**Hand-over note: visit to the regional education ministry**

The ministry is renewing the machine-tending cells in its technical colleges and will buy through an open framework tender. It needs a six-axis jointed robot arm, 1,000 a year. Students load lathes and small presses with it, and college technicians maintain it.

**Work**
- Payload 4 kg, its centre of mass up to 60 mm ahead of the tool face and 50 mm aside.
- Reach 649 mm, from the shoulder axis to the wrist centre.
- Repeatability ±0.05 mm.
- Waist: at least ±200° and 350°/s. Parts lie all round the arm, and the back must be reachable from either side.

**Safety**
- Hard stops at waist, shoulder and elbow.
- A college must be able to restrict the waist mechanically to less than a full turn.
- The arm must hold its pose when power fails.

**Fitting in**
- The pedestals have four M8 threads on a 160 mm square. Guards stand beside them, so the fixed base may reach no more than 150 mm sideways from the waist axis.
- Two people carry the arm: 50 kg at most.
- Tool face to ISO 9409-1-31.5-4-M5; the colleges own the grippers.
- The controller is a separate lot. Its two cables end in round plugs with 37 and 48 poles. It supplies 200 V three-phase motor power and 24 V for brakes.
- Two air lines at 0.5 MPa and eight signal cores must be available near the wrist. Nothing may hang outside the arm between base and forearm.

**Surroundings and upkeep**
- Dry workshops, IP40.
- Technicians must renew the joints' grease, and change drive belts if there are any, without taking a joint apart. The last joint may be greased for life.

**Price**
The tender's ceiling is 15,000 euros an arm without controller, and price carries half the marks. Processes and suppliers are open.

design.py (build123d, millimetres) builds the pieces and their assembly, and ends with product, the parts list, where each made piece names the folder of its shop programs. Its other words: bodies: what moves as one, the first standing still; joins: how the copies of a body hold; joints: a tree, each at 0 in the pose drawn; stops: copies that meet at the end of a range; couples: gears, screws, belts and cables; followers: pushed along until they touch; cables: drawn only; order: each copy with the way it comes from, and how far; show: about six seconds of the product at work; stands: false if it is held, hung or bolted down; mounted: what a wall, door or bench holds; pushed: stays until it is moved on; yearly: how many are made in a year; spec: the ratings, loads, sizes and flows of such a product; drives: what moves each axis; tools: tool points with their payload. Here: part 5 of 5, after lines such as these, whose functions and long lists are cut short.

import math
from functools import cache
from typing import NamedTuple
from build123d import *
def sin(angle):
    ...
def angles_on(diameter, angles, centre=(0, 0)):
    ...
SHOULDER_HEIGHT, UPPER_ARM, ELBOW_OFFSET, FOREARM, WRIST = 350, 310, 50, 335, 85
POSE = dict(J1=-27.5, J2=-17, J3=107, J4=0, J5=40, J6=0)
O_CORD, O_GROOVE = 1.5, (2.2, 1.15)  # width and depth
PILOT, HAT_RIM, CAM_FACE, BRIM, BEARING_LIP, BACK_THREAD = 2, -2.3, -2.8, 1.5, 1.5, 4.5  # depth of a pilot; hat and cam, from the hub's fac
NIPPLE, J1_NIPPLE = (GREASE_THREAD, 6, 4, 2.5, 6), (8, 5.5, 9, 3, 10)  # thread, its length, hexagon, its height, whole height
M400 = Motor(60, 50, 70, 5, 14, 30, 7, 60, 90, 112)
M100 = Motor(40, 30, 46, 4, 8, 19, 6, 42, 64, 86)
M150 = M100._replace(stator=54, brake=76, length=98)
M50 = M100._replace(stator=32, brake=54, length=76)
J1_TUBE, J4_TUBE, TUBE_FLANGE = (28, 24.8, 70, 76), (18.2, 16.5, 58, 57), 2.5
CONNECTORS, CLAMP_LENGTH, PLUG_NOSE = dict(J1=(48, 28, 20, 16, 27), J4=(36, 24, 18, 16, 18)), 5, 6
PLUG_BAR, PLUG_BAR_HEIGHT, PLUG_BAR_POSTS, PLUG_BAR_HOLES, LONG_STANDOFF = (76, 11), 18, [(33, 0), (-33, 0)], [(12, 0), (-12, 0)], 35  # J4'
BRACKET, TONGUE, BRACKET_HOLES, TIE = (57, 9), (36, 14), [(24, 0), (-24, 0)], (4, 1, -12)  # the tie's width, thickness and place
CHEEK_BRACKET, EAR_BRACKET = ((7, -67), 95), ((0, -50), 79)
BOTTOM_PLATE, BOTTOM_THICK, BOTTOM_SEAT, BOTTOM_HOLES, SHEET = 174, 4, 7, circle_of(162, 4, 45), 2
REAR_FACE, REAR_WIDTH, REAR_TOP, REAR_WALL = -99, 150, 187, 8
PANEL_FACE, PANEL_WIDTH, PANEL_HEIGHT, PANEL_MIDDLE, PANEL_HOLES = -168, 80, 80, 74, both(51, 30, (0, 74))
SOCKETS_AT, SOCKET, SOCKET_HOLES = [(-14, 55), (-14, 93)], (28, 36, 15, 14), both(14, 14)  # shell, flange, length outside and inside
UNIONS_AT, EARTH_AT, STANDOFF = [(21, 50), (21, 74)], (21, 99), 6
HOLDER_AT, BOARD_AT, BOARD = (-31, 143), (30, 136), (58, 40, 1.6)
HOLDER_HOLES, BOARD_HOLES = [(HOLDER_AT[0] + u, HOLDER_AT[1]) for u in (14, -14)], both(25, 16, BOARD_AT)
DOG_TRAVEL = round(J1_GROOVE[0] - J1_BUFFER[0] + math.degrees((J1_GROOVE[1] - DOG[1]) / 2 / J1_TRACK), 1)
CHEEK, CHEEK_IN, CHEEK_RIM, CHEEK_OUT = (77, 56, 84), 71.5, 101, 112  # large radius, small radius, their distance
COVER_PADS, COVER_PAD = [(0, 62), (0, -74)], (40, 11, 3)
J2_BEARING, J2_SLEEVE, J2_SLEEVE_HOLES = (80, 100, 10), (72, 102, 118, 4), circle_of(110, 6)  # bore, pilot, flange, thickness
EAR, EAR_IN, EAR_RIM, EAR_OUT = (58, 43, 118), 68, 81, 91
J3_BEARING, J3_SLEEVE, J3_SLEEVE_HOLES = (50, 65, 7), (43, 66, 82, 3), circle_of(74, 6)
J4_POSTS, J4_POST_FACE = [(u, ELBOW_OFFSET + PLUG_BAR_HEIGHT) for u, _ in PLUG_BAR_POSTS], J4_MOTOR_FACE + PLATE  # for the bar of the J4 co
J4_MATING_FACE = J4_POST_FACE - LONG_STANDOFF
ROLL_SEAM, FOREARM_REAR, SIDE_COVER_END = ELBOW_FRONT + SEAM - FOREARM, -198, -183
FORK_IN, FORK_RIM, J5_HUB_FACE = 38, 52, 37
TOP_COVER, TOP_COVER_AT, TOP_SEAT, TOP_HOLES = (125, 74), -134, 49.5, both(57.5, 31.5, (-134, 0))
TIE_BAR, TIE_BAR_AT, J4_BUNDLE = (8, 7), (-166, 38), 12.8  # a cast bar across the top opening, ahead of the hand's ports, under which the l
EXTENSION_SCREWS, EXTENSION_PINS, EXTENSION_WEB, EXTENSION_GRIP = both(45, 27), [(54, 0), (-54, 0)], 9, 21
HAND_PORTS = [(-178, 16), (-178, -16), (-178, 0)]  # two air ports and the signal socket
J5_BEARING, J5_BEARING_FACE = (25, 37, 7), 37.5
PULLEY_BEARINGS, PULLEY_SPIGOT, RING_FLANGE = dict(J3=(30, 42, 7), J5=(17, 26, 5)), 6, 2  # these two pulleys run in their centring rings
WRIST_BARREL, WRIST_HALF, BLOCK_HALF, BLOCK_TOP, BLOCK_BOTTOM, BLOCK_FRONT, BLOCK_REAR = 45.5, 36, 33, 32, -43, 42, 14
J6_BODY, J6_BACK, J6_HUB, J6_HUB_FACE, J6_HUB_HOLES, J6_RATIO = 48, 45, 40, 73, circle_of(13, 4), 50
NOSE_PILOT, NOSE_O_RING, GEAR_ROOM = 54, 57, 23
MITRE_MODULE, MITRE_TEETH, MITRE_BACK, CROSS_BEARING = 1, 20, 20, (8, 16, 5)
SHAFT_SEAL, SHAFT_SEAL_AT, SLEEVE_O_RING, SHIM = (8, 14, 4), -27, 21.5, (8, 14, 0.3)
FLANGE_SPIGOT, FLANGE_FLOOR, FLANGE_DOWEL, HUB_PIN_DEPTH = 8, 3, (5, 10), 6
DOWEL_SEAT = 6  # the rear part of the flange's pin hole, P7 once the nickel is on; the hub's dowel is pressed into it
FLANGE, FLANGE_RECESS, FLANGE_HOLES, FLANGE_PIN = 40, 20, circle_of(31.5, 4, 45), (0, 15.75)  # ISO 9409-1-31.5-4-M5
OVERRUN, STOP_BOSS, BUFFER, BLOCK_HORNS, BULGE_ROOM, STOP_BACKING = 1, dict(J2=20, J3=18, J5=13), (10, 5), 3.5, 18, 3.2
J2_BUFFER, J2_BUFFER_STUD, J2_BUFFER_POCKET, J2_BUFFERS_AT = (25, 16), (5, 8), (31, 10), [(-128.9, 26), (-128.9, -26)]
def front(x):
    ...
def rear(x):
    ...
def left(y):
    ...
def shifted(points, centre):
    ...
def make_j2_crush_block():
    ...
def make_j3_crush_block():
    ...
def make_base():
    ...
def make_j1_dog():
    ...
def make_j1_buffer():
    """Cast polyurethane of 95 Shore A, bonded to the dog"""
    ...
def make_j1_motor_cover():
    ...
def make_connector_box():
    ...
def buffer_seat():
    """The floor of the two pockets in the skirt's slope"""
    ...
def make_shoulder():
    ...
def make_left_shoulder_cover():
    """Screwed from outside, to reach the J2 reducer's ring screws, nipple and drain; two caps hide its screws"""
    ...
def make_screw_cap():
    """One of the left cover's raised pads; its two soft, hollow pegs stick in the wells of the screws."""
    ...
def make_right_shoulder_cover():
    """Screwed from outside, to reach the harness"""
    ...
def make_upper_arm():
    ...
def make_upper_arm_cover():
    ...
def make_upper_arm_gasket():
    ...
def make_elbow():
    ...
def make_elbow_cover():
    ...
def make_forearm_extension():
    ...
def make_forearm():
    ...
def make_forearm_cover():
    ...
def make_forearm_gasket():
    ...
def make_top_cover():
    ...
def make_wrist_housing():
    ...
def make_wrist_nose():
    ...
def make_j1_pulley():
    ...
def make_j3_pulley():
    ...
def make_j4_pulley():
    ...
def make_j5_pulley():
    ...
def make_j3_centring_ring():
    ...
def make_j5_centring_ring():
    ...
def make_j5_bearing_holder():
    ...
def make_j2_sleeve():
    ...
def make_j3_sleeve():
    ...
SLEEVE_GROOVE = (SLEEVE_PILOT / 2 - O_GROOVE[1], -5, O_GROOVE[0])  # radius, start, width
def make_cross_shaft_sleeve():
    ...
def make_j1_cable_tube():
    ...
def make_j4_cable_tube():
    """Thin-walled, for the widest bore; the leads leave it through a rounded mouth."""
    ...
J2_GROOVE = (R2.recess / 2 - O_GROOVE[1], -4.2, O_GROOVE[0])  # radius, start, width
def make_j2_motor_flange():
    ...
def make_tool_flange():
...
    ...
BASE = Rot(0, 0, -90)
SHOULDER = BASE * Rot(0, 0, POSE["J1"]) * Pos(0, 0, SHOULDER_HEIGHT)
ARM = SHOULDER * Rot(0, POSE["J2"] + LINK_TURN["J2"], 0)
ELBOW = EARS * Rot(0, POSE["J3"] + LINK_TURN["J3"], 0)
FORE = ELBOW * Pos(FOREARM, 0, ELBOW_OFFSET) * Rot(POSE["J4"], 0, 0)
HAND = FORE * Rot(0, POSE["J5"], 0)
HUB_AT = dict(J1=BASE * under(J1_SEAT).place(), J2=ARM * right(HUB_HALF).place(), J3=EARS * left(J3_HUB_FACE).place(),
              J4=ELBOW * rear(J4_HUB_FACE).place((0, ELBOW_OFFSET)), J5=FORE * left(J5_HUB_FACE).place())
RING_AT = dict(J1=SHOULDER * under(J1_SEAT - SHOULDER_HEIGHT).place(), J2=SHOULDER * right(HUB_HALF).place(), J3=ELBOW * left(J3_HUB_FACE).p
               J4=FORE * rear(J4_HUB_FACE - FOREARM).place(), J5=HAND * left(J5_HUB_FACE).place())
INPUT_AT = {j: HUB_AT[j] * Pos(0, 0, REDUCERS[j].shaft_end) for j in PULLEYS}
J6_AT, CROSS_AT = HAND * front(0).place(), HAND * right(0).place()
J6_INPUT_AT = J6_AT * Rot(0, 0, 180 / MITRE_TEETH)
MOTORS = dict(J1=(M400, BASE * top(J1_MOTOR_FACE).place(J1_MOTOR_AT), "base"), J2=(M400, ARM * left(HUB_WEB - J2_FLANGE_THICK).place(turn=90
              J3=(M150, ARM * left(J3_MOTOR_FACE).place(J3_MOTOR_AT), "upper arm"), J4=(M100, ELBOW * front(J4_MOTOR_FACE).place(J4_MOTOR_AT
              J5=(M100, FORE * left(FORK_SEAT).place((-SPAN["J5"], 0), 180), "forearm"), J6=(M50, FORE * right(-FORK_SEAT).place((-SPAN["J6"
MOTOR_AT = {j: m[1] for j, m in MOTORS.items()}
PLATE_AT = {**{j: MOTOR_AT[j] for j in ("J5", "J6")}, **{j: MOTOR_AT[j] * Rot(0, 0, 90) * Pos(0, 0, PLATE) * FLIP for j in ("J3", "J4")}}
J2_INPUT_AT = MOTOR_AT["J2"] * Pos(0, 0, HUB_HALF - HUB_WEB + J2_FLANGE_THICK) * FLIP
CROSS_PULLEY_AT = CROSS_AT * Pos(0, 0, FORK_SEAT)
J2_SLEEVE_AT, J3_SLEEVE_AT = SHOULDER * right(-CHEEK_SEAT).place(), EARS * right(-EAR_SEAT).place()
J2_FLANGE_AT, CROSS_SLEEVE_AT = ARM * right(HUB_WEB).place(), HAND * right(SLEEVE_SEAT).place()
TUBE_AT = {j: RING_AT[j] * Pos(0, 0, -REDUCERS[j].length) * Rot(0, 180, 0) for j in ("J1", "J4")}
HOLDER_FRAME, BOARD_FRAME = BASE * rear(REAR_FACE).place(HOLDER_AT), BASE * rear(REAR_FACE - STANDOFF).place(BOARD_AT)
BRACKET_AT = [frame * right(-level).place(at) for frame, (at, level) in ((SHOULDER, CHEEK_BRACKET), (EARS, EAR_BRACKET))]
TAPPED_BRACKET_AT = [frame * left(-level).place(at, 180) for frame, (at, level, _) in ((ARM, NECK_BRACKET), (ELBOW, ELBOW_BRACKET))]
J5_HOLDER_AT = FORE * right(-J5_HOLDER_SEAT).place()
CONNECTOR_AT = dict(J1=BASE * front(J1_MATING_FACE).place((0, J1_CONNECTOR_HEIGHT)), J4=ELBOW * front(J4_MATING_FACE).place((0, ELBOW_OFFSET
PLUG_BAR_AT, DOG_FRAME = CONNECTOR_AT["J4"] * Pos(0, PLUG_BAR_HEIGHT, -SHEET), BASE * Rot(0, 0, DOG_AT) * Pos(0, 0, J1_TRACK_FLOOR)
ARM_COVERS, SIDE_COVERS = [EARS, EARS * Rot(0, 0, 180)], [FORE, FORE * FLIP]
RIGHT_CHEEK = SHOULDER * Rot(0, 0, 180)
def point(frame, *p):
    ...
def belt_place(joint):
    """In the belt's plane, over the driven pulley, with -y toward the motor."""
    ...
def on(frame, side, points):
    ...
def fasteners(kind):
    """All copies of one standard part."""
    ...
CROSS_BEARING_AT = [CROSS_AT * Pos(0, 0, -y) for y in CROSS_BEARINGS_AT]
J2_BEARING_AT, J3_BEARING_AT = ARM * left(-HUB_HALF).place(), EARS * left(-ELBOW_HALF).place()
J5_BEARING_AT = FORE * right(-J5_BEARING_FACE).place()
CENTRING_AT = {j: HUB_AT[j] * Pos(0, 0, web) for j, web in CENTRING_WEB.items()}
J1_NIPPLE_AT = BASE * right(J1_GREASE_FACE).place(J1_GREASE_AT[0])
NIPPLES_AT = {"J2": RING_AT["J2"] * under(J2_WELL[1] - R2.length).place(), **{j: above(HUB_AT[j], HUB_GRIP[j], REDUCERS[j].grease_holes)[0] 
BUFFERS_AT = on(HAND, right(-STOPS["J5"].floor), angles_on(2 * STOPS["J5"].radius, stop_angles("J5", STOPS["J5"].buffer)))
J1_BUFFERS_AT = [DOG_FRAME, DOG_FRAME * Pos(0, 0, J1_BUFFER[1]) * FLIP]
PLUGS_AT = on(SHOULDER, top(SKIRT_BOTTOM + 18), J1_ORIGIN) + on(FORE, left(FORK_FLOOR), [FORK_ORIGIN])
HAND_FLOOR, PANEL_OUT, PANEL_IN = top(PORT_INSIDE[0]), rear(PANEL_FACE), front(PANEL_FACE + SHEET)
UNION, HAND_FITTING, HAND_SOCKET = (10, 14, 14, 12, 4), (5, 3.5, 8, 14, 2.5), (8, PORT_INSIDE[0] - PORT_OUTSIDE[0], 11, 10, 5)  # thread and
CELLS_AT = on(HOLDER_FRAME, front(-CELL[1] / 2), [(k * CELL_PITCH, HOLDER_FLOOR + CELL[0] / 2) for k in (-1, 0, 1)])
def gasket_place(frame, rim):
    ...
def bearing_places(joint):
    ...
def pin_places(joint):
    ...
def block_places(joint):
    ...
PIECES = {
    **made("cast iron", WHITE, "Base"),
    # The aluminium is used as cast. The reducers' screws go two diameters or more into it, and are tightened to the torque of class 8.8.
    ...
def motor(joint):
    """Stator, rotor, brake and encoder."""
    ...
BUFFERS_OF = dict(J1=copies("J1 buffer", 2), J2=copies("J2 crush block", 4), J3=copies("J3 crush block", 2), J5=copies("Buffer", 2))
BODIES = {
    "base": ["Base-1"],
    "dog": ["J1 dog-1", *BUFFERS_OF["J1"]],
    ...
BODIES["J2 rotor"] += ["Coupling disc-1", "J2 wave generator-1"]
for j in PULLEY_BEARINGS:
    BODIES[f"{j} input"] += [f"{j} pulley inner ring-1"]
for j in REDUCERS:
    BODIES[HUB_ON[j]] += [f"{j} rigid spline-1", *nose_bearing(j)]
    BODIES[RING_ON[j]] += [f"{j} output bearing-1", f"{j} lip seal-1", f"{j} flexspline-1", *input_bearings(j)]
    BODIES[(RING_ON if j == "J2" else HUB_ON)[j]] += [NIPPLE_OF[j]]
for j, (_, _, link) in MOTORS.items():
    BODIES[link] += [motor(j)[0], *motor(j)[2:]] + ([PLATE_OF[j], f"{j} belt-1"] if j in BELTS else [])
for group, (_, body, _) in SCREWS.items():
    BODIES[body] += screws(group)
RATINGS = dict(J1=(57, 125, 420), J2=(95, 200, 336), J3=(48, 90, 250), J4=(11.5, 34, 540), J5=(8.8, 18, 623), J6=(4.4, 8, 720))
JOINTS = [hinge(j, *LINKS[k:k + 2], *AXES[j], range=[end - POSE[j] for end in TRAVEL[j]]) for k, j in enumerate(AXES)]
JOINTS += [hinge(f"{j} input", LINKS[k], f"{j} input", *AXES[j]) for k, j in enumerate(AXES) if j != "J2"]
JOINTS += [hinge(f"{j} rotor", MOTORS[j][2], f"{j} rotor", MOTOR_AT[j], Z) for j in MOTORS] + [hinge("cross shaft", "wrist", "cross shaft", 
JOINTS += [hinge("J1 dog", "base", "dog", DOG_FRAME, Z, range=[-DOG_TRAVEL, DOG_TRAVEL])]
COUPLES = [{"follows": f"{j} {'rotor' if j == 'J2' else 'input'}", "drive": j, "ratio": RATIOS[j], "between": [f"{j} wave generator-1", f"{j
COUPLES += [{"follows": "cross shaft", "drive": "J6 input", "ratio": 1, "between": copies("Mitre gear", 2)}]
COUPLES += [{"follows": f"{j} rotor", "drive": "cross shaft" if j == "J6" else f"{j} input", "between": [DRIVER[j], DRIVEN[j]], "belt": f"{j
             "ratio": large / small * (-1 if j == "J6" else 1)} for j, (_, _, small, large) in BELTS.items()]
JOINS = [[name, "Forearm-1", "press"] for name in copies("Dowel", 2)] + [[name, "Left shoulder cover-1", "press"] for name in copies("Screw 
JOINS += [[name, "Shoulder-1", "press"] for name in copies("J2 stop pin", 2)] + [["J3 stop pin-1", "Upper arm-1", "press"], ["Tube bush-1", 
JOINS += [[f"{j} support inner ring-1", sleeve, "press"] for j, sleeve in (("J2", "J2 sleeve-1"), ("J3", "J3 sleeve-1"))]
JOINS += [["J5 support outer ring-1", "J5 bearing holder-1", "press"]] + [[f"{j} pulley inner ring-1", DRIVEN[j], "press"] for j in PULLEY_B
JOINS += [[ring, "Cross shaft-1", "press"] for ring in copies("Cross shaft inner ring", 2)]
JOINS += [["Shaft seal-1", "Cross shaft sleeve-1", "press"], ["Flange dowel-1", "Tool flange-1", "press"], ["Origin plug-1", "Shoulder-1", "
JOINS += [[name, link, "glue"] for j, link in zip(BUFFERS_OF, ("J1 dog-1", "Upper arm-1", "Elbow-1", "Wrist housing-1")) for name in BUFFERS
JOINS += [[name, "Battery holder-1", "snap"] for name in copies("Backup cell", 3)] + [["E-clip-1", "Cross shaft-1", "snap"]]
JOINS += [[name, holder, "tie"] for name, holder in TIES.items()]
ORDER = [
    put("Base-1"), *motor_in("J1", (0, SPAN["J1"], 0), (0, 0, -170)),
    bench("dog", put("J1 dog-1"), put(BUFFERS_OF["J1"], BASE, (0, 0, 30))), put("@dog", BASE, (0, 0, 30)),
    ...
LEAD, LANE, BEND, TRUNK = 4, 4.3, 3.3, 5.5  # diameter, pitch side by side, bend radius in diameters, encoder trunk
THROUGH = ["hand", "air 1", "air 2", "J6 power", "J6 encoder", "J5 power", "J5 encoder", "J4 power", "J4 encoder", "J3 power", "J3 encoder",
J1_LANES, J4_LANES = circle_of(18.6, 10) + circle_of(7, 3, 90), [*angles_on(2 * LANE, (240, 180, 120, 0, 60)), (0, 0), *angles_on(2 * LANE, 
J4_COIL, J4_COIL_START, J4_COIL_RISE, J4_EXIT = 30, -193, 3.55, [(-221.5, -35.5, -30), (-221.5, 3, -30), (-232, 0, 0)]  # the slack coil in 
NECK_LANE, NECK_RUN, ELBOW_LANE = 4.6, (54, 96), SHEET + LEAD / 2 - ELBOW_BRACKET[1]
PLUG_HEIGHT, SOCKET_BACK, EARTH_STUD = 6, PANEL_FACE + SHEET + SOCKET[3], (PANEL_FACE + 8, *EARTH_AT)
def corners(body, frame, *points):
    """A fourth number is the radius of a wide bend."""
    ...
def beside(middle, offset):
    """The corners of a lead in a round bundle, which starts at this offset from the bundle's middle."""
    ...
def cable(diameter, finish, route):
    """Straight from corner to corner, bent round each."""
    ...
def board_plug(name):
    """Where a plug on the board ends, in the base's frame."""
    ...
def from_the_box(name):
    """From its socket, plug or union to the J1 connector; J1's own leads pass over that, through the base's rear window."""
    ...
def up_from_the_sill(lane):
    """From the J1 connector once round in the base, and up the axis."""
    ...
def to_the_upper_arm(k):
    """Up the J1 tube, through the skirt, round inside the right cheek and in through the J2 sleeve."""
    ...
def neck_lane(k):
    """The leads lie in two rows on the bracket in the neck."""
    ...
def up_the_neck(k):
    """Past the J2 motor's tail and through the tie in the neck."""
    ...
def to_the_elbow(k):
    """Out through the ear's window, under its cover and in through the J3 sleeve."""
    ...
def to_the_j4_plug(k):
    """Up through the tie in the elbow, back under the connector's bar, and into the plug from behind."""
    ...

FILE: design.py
def to_the_forearm(k):
    """Straight from the J4 connector through the tube, two and a half turns round in the extension, and through the tie under the cast bar."""
    (x, z), r, tight = (TIE_BAR_AT[0], TIE_BAR_AT[1] - J4_BUNDLE / 2), J4_COIL, BEND * LEAD + LANE
    coil = [(J4_COIL_START - J4_COIL_RISE * n, *at, r - 1.5) for n, at in enumerate(angles_on(2 * r / sin(45), range(225, 225 + 720, 90)))]
    middle = [(x, 0, z), (x, -9, z, tight), (x - 19, -r, z, tight), *coil, *[(*p, tight) for p in J4_EXIT], (J4_MATING_FACE + CONNECTORS["J4"][2] - FOREARM, 0, 0)]
    socket, *loose = beside(middle, (J4_LANES[k][0], 0, J4_LANES[k][1]))[:0:-1]
    return corners("elbow", FORE, socket) + corners("forearm", FORE, *loose)


def in_the_forearm(k):
    """From the tie down to the hand's ports, or forward over the motors."""
    x, z = shifted([J4_LANES[k]], (TIE_BAR_AT[0], TIE_BAR_AT[1] - J4_BUNDLE / 2))[0]
    onward = [[(x, 22, z), (-183, 22, 3), (HAND_PORTS[2][0], 0, -13)], [(x, 17, z), (*HAND_PORTS[0], -5)], [(x, 29, z), (-171, 29, 5), (*HAND_PORTS[1], -10)],
              [(x, 7, z)], [(x, 4, z)], [(x, 17, z), (-138, 12, 39)], [(x, 17, z), (-134, 9, 33)]][k]
    port = [(*HAND_PORTS[(k - 1) % 3], HAND_FLOOR.level + (HAND_FITTING if k else HAND_SOCKET)[3])] * (k < 3)
    return corners("forearm", FORE, *onward, *port)


def to_the_motor(joint, second):
    kind, frame, link = MOTORS[joint]
    x, y, z = motor_sockets(kind)[second]
    clear = {"J1": 22, "J2": 31 - 12 * second, "J3": 25, "J4": 15, "J6": 14}.get(joint, 19 - 5 * second)
    return corners(link, frame, (x, y + clear, z), (x, y, z))


def lead(name):
    """Its lengths, from connector to connector."""
    what, kind = name.partition(" ")[::2]
    box, second = corners("base", BASE, *from_the_box(name)), kind == "encoder"
    end = to_the_motor(what, second) if what in MOTORS else []
    if what == "J1":
        return [box + end]
    k = THROUGH.index(name)
    arm = to_the_upper_arm(k) + up_the_neck(k)
    if what == "J2":
        return [box, arm + corners("upper arm", ARM, (-88 + 4 * second, neck_lane(k)[1], NECK_RUN[1] + 5 * (k % 2))) + end]
    if what == "J3":
        return [box, arm + end]
    if what == "J4":
        return [box, arm + to_the_elbow(k) + corners("elbow", ELBOW, *[(LANE * (4 - k), ELBOW_LANE, height) for height in (0, ELBOW_OFFSET - 4)]) + end]
    return [box, arm + to_the_elbow(k) + to_the_j4_plug(k), to_the_forearm(k) + in_the_forearm(k) + end]


def shoulder_earth():
    """From the stud through the J1 connector and up the middle of the tube to a screw of the shoulder's harness bracket."""
    (x, z), head = shifted(BRACKET_HOLES, CHEEK_BRACKET[0])[1], -CHEEK_BRACKET[1] - SHEET - 2
    return [corners("base", BASE, *from_the_box("earth")),
            up_from_the_sill((0, 0)) + corners("shoulder", SHOULDER, (0, 0, -117.5), (-8, -50, -117.5), (-8, head - 7, -117.5), (x, head - 7, z), (x, head, z))]


def looped(start, end, out):
    """A short lead between two things in the connector box; out: the x at which it crosses over."""
    return corners("base", BASE, start, (out, *start[1:]), (out, *end[1:]), end)


# The controller stands in its own cabinet (200 to 230 V, 1 kVA), with the servo amplifiers, the brake outputs and the two-channel
# stop circuit, which takes the amplifiers' torque off and drops the 24 V of the brakes. Its two machine cables end at CN1 and CN2.
# Motors: 200 V three-phase and earth, from one amplifier each, by CN1 and the joint's power lead.
#   J1, J2: 2.6 A rated, 9.1 A peak, 0.75 mm2. J3: 1.3 A, 3.9 A, 0.3 mm2. J4, J5: 0.8 A, 2.5 A, 0.3 mm2. J6: 0.9 A, 3.2 A, 0.3 mm2.
# Brakes: 24 V, 0.33 A (J1, J2) or 0.26 A, from the controller's six brake outputs, by CN1 and two more cores of the power lead.
#   CN1 has a pole for each of these 36 cores and one for the earth stud.
# Encoders: 5 V, 0.1 A each and one RS-422 pair each, by CN2, the trunk, the board's 1.1 A fuse and the joint's encoder lead.
# Backup: 3.6 V, 0.3 mA from the three cells, by the cell lead, a diode for each cell, the board's 0.1 A fuse and the encoder leads.
# Hand: 24 V, 1 A and its signals, by CN2 and the hand lead to the socket in the forearm. Air: two tubes, 0.5 MPa, from the unions.
# Earth: from CN1 to the stud on the connector panel, which is screwed to bare metal on the base. Upper arm, elbow and forearm are
#   earthed by their motors' earth cores, the shoulder by a wire from the stud to its harness bracket.
# The leads are parted by a connector on the base's sill, below the J1 belt, and by another in the elbow, behind the J4 belt.
# Each lead is clamped or tied on both sides of every joint that it crosses, and twists between. At J4 the bundle has 600 mm for that, 330 degrees a metre,
#   most of it in a coil that winds and unwinds; the seven leads fill 41 % of the tube, and the connector holds them on its axis.
#   Between the ties a lead is loose, greased cores in a braided sleeve; it is drawn round, and lugs and motor plugs are left off
CABLES = [cable(5 if name in ("J1 power", "J2 power") else LEAD, {"power": "orange plastic", "encoder": "black rubber", "": "grey plastic"}.get(name.partition(" ")[2], "blue plastic"), route)
          for name in ["J1 power", "J1 encoder", *THROUGH] for route in lead(name)]
CABLES += [cable(TRUNK, "black rubber", looped((SOCKET_BACK, *SOCKETS_AT[1]), board_plug("trunk"), -132.5)),
           cable(2, "red plastic", looped((REAR_FACE - HOLDER_FLOOR - CELL[0] / 2 - 3, HOLDER_AT[0] + CELL[1] / 2 + 1.5, HOLDER_AT[1] + CELL_PITCH), board_plug("cells"), -124)),
           cable(2.5, "green plastic", looped((SOCKET_BACK, *SOCKETS_AT[0]), EARTH_STUD, -141)), *[cable(2, "green plastic", route) for route in shoulder_earth()]]


def pose(seconds, **angles):
    return {"move": {j: angle - POSE[j] for j, angle in angles.items()}, "seconds": seconds}


if __name__ == "__main__":
    assembly = Compound(children=[
        BASE * make_base(),  # Base-1
        DOG_FRAME * make_j1_dog(),  # J1 dog-1
        *[place * make_j1_buffer() for place in J1_BUFFERS_AT],  # J1 buffer
        BASE * make_j1_motor_cover(),  # J1 motor cover-1
        BASE * make_connector_box(),  # Connector box-1
        BASE * make_connector_panel(),  # Connector panel-1
        BASE * Pos(0, 0, BOTTOM_SEAT - BOTTOM_THICK) * make_bottom_plate(),  # Bottom plate-1
        BOARD_FRAME * make_encoder_board(),  # Encoder board-1
        SHOULDER * make_shoulder(),  # Shoulder-1
        SHOULDER * make_left_shoulder_cover(),  # Left shoulder cover-1
        *[place * make_screw_cap() for place in on(SHOULDER, left(CHEEK_OUT), COVER_PADS)],  # Screw cap
        RIGHT_CHEEK * make_right_shoulder_cover(),  # Right shoulder cover-1
        ARM * make_upper_arm(),  # Upper arm-1
        *[place * make_upper_arm_cover() for place in ARM_COVERS],  # Upper arm cover
        *[gasket_place(frame, EAR_RIM) * make_upper_arm_gasket() for frame in ARM_COVERS],  # Upper arm gasket
        ELBOW * make_elbow(),  # Elbow-1
        ELBOW * make_elbow_cover(),  # Elbow cover-1
        FORE * make_forearm_extension(),  # Forearm extension-1
        FORE * make_forearm(),  # Forearm-1
        *[place * make_forearm_cover() for place in SIDE_COVERS],  # Forearm cover
        *[gasket_place(frame, FORK_RIM) * make_forearm_gasket() for frame in SIDE_COVERS],  # Forearm gasket
        FORE * Pos(0, 0, TOP_SEAT) * make_top_cover(),  # Top cover-1
        HAND * make_wrist_housing(),  # Wrist housing-1
        HAND * make_wrist_nose(),  # Wrist nose-1
        J6_AT * Pos(0, 0, J6_HUB_FACE) * make_tool_flange(),  # Tool flange-1
        INPUT_AT["J1"] * make_j1_pulley(),  # J1 pulley-1
        INPUT_AT["J3"] * make_j3_pulley(),  # J3 pulley-1
        INPUT_AT["J4"] * make_j4_pulley(),  # J4 pulley-1
        INPUT_AT["J5"] * make_j5_pulley(),  # J5 pulley-1
        CENTRING_AT["J3"] * make_j3_centring_ring(),  # J3 centring ring-1
        CENTRING_AT["J5"] * make_j5_centring_ring(),  # J5 centring ring-1
        J5_HOLDER_AT * make_j5_bearing_holder(),  # J5 bearing holder-1
        J2_SLEEVE_AT * make_j2_sleeve(),  # J2 sleeve-1
        J3_SLEEVE_AT * make_j3_sleeve(),  # J3 sleeve-1
        J2_FLANGE_AT * make_j2_motor_flange(),  # J2 motor flange-1
        TUBE_AT["J1"] * make_j1_cable_tube(),  # J1 cable tube-1
        TUBE_AT["J4"] * make_j4_cable_tube(),  # J4 cable tube-1
        CROSS_SLEEVE_AT * make_cross_shaft_sleeve(),  # Cross shaft sleeve-1
        CROSS_AT * make_cross_shaft(),  # Cross shaft-1
        MOTOR_AT["J1"] * make_j1_motor_plate(),  # J1 motor plate-1
        *[PLATE_AT[j] * make_motor_plate() for j in sorted(PLATE_AT)],  # Motor plate
        *[place * make_harness_bracket() for place in BRACKET_AT],  # Harness bracket
        *[place * make_tapped_bracket() for place in TAPPED_BRACKET_AT],  # Tapped bracket
        BASE * make_sill_bracket(),  # Sill bracket-1
        PLUG_BAR_AT * make_connector_bar(),  # Connector bar-1
        *[place * make_j2_crush_block() for place in block_places("J2")],  # J2 crush block
        *[place * make_j3_crush_block() for place in block_places("J3")],  # J3 crush block
        *[place * stop_pin("J2") for place in pin_places("J2")],  # J2 stop pin
        *[place * stop_pin("J3") for place in pin_places("J3")],  # J3 stop pin
        *[place * j2_buffer() for place in on(SHOULDER, buffer_seat(), J2_BUFFERS_AT)],  # J2 buffer
        CONNECTOR_AT["J1"] * harness_socket("J1"),  # J1 harness socket-1
        CONNECTOR_AT["J1"] * harness_plug("J1"),  # J1 harness plug-1
        CONNECTOR_AT["J4"] * harness_socket("J4"),  # J4 harness socket-1
        CONNECTOR_AT["J4"] * harness_plug("J4"),  # J4 harness plug-1
        *[place * standoff(4, LONG_STANDOFF) for place in on(ELBOW, rear(J4_POST_FACE), J4_POSTS)],  # Long standoff
        TUBE_AT["J4"] * Pos(0, 0, -J4_TUBE[3]) * tube_bush(),  # Tube bush-1
        *[place * cable_tie(10.2) for place in (BRACKET_AT[0], TAPPED_BRACKET_AT[0])],  # Long cable tie
        FORE * bar_tie(),  # Forearm cable tie-1
        *[place * cable_tie(4.1) for place in (BRACKET_AT[1], TAPPED_BRACKET_AT[1])],  # Short cable tie
        HUB_AT["J1"] * rigid_spline("J1"),  # J1 rigid spline-1
        RING_AT["J1"] * output_bearing("J1"),  # J1 output bearing-1
        RING_AT["J1"] * lip_seal("J1"),  # J1 lip seal-1
        RING_AT["J1"] * flexspline("J1"),  # J1 flexspline-1
        HUB_AT["J1"] * wave_generator("J1"),  # J1 wave generator-1
        *[place * input_bearing("J1") for place in bearing_places("J1")],  # J1 input bearing
        HUB_AT["J1"] * Pos(0, 0, -PILOT) * input_bearing("J1", nose=True),  # J1 nose bearing-1
        HUB_AT["J2"] * rigid_spline("J2"),  # J2 rigid spline-1
        RING_AT["J2"] * output_bearing("J2"),  # J2 output bearing-1
        RING_AT["J2"] * lip_seal("J2"),  # J2 lip seal-1
        RING_AT["J2"] * flexspline("J2"),  # J2 flexspline-1
        J2_INPUT_AT * wave_generator("J2"),  # J2 wave generator-1
        *[place * input_bearing("J2") for place in bearing_places("J2")],  # J2 input bearing
        HUB_AT["J3"] * rigid_spline("J3"),  # J3 rigid spline-1
        RING_AT["J3"] * output_bearing("J3"),  # J3 output bearing-1
        RING_AT["J3"] * lip_seal("J3"),  # J3 lip seal-1
        RING_AT["J3"] * flexspline("J3"),  # J3 flexspline-1
        HUB_AT["J3"] * wave_generator("J3"),  # J3 wave generator-1
        *[place * input_bearing("J3") for place in bearing_places("J3")],  # J3 input bearing
        HUB_AT["J4"] * rigid_spline("J4"),  # J4 rigid spline-1
        RING_AT["J4"] * output_bearing("J4"),  # J4 output bearing-1
        RING_AT["J4"] * lip_seal("J4"),  # J4 lip seal-1
        RING_AT["J4"] * flexspline("J4"),  # J4 flexspline-1
        HUB_AT["J4"] * wave_generator("J4"),  # J4 wave generator-1
        *[place * input_bearing("J4") for place in bearing_places("J4")],  # J4 input bearing
        HUB_AT["J4"] * Pos(0, 0, -PILOT) * input_bearing("J4", nose=True),  # J4 nose bearing-1
        HUB_AT["J5"] * rigid_spline("J5"),  # J5 rigid spline-1
        RING_AT["J5"] * output_bearing("J5"),  # J5 output bearing-1
        RING_AT["J5"] * lip_seal("J5"),  # J5 lip seal-1
        RING_AT["J5"] * flexspline("J5"),  # J5 flexspline-1
        HUB_AT["J5"] * wave_generator("J5"),  # J5 wave generator-1
        *[place * input_bearing("J5") for place in bearing_places("J5")],  # J5 input bearing
        J6_AT * j6_housing(),  # J6 rigid spline-1
        J6_AT * j6_flexspline(),  # J6 flexspline-1
        J6_INPUT_AT * j6_wave_generator(),  # J6 wave generator-1
        *[MOTOR_AT[j] * stator(M400) for j in ("J1", "J2")],  # Stator 400 W
        *[MOTOR_AT[j] * rotor(M400) for j in ("J1", "J2")],  # Rotor 400 W
        *[MOTOR_AT[j] * brake(M400) for j in ("J1", "J2")],  # Brake 400 W
        *[MOTOR_AT[j] * encoder(M400) for j in ("J1", "J2")],  # Encoder 400 W
        MOTOR_AT["J2"] * coupling_hub(),  # Coupling hub-1
        MOTOR_AT["J2"] * coupling_disc(),  # Coupling disc-1
        MOTOR_AT["J3"] * stator(M150),  # Stator 150 W-1
        MOTOR_AT["J3"] * rotor(M150),  # Rotor 150 W-1
        MOTOR_AT["J3"] * brake(M150),  # Brake 150 W-1
        MOTOR_AT["J3"] * encoder(M150),  # Encoder 150 W-1
        *[MOTOR_AT[j] * stator(M100) for j in ("J4", "J5")],  # Stator 100 W
        *[MOTOR_AT[j] * rotor(M100) for j in ("J4", "J5")],  # Rotor 100 W
        *[MOTOR_AT[j] * brake(M100) for j in ("J4", "J5")],  # Brake 100 W
        *[MOTOR_AT[j] * encoder(M100) for j in ("J4", "J5")],  # Encoder 100 W
        MOTOR_AT["J6"] * stator(M50),  # Stator 50 W-1
        MOTOR_AT["J6"] * rotor(M50),  # Rotor 50 W-1
        MOTOR_AT["J6"] * brake(M50),  # Brake 50 W-1
        MOTOR_AT["J6"] * encoder(M50),  # Encoder 50 W-1
        MOTOR_AT["J1"] * motor_pulley(5),  # J1 motor pulley-1
        *[MOTOR_AT[j] * motor_pulley(3) for j in sorted(PLATE_AT)],  # Motor pulley
        CROSS_PULLEY_AT * motor_pulley(3, on_motor=False),  # Cross pulley-1
        belt_place("J1") * belt("J1"),  # J1 belt-1
        belt_place("J3") * belt("J3"),  # J3 belt-1
        belt_place("J4") * belt("J4"),  # J4 belt-1
        belt_place("J5") * belt("J5"),  # J5 belt-1
        belt_place("J6") * belt("J6"),  # J6 belt-1
        *[place * mitre_gear() for place in (CROSS_AT, J6_INPUT_AT)],  # Mitre gear
        J2_BEARING_AT * bearing_ring(J2_BEARING, False),  # J2 support inner ring-1
        J2_BEARING_AT * bearing_ring(J2_BEARING, True),  # J2 support outer ring-1
        J3_BEARING_AT * bearing_ring(J3_BEARING, False),  # J3 support inner ring-1
        J3_BEARING_AT * bearing_ring(J3_BEARING, True),  # J3 support outer ring-1
        J5_BEARING_AT * bearing_ring(J5_BEARING, False),  # J5 support inner ring-1
        J5_BEARING_AT * bearing_ring(J5_BEARING, True),  # J5 support outer ring-1
        INPUT_AT["J3"] * bearing_ring(PULLEY_BEARINGS["J3"], False),  # J3 pulley inner ring-1
        INPUT_AT["J3"] * bearing_ring(PULLEY_BEARINGS["J3"], True),  # J3 pulley outer ring-1
        INPUT_AT["J5"] * bearing_ring(PULLEY_BEARINGS["J5"], False),  # J5 pulley inner ring-1
        INPUT_AT["J5"] * bearing_ring(PULLEY_BEARINGS["J5"], True),  # J5 pulley outer ring-1
        *[place * bearing_ring(CROSS_BEARING, False) for place in CROSS_BEARING_AT],  # Cross shaft inner ring
        *[place * bearing_ring(CROSS_BEARING, True) for place in CROSS_BEARING_AT],  # Cross shaft outer ring
        CROSS_AT * Pos(0, 0, CLIP_GROOVE[1]) * e_clip(),  # E-clip-1
        J2_FLANGE_AT * Pos(0, 0, J2_GROOVE[1] + J2_GROOVE[2] / 2) * o_ring(NOSE_O_RING),  # O-ring-1
        J6_AT * Pos(0, 0, BLOCK_FRONT + O_GROOVE[1] / 2) * o_ring(NOSE_O_RING),  # O-ring-2
        CROSS_SLEEVE_AT * Pos(0, 0, SLEEVE_GROOVE[1] + SLEEVE_GROOVE[2] / 2) * o_ring(SLEEVE_O_RING),  # Sleeve O-ring-1
        MOTOR_AT["J2"] * Pos(0, 0, O_GROOVE[1] / 2) * o_ring(M400.pilot),  # Motor O-ring-1
        CROSS_AT * Pos(0, 0, -SHAFT_SEAL_AT) * shaft_seal(),  # Shaft seal-1
        J6_INPUT_AT * Pos(0, 0, MITRE_BACK) * band(*SHIM[:2], 0, SHIM[2]),  # Gear shim-1
        J6_AT * Pos(*FLANGE_PIN, J6_HUB_FACE + DOWEL_SEAT - FLANGE_DOWEL[1]) * dowel(FLANGE_DOWEL),  # Flange dowel-1
        *[place * grease_nipple(NIPPLE) for place in NIPPLES_AT.values()],  # Grease nipple
        J1_NIPPLE_AT * grease_nipple(J1_NIPPLE),  # J1 grease nipple-1
        *[place * band(0, BUFFER[0], 0, BUFFER[1]) for place in BUFFERS_AT],  # Buffer
        *[place * origin_plug() for place in PLUGS_AT],  # Origin plug
        *[place * dowel(DOWEL) for place in on(FORE, front(FOREARM_REAR - DOWEL[1] / 2), EXTENSION_PINS)],  # Dowel
        BASE * rear(PANEL_FACE + SHEET).place(SOCKETS_AT[0]) * panel_socket(1.2, 6, 12, 18),  # Power socket CN1-1
        BASE * rear(PANEL_FACE + SHEET).place(SOCKETS_AT[1]) * panel_socket(0.8, 9, 16, 22),  # Signal socket CN2-1
        *[place * fitting(*UNION) for place in on(BASE, PANEL_OUT, UNIONS_AT)],  # Air union
        *[place * nut(10, 16, 5) for place in on(BASE, PANEL_IN, UNIONS_AT)],  # Union nut
        BASE * PANEL_IN.place(EARTH_AT) * nut(4, 7, 3.2),  # Earth nut-1
        *[place * fitting(*HAND_FITTING) for place in on(FORE, HAND_FLOOR, HAND_PORTS[:2])],  # Hand air fitting
        FORE * HAND_FLOOR.place(HAND_PORTS[2]) * hand_socket(),  # Hand socket-1
        *[place * standoff(3, STANDOFF) for place in on(BASE, rear(REAR_FACE), BOARD_HOLES)],  # Standoff
        HOLDER_FRAME * battery_holder(),  # Battery holder-1
        *[place * cell() for place in CELLS_AT],  # Backup cell
        *fasteners("ISO4762 M3x8"),  # Cap screw M3x8
        *fasteners("ISO4762 M3x10"),  # Cap screw M3x10
        *fasteners("ISO4762 M3x12"),  # Cap screw M3x12
        *fasteners("ISO4762 M3x16"),  # Cap screw M3x16
        *fasteners("ISO4762 M3x20"),  # Cap screw M3x20
        *fasteners("ISO4762 M3x25"),  # Cap screw M3x25
        *fasteners("ISO4762 M4x8"),  # Cap screw M4x8
        *fasteners("ISO4762 M4x10"),  # Cap screw M4x10
        *fasteners("ISO4762 M4x12"),  # Cap screw M4x12
        *fasteners("ISO4762 M4x16"),  # Cap screw M4x16
        *fasteners("ISO4762 M4x20"),  # Cap screw M4x20
        *fasteners("ISO4762 M4x30"),  # Cap screw M4x30
        *fasteners("ISO4762 M5x12"),  # Cap screw M5x12
        *fasteners("ISO4762 M5x14"),  # Cap screw M5x14
        *fasteners("ISO4762 M5x30"),  # Cap screw M5x30
        *fasteners("ISO4762 M6x8"),  # Cap screw M6x8
        *fasteners("ISO4762 M8x8"),  # Cap screw M8x8
        *fasteners("ISO4762 M6x16"),  # Cap screw M6x16
        *fasteners("ISO7380 M3x6"),  # Button screw M3x6
        *fasteners("ISO7380 M3x8"),  # Button screw M3x8
        *fasteners("ISO7380 M3x10"),  # Button screw M3x10
        *fasteners("ISO7380 M4x6"),  # Button screw M4x6
        *fasteners("ISO7380 M4x10"),  # Button screw M4x10
        *fasteners("ISO7380 M5x6"),  # Button screw M5x6
        *fasteners("ISO4026 M3x4"),  # Set screw M3x4
        *fasteners("ISO4026 M3x5"),  # Set screw M3x5
        *fasteners("ISO4026 M3x6"),  # Set screw M3x6
        *fasteners("ISO4026 M4x8"),  # Set screw M4x8
        *fasteners("ISO4026 M6x6"),  # Set screw M6x6
        *fasteners("ISO4026 M8x10"),  # Set screw M8x10
        *fasteners("ISO7089 M4"),  # Washer M4
    ])

product = {
    "name": "Six-axis jointed arm, 4 kg, 649 mm",
    "yearly": 1000,
    "pieces": PIECES,
    "bodies": BODIES,
    "joins": JOINS,
    "joints": JOINTS,
    "couples": COUPLES,
    "followers": [{"joint": "J1 dog", "between": ["J1 dog-1", "Shoulder-1"], "pushed": True}],
    "stops": [{"joint": "J1 dog", "at": way * DOG_TRAVEL, "between": [buffer, "Base-1"]} for way, buffer in zip((1, -1), BUFFERS_OF["J1"])],
    "drives": [{"joint": j, "by": motor(j)[:2], "rated": rated, "peak": peak, "speed": speed, "brake": True, **({"with": "J5"} if j == "J6" else {})} for j, (rated, peak, speed) in RATINGS.items()],
    "tools": [{"on": "Tool flange-1", "at": point(HAND, WRIST, 0, 0), "payload_kg": 4}],
    "cables": CABLES,
    "order": ORDER,
    "show": [pose(1.2, J1=-60, J2=25, J3=95, J5=60, J6=90), pose(0.6, J2=45, J3=92, J5=43), pose(0.6, J2=20, J3=95, J5=65),
             pose(1.6, J1=70, J2=10, J3=75, J4=120, J5=-50, J6=-280), pose(0.7, J2=30, J3=45, J5=-35), pose(1.5, **POSE)],
    "stands": False,
    "mounted": ["Base-1"],  # by the user's four M8 bolts
    "spec": {"grams": 41000, "ip": 40, "mates": [["Tool flange-1", "PCD 31.5"], ["Base-1", "holes 160"]]},
}
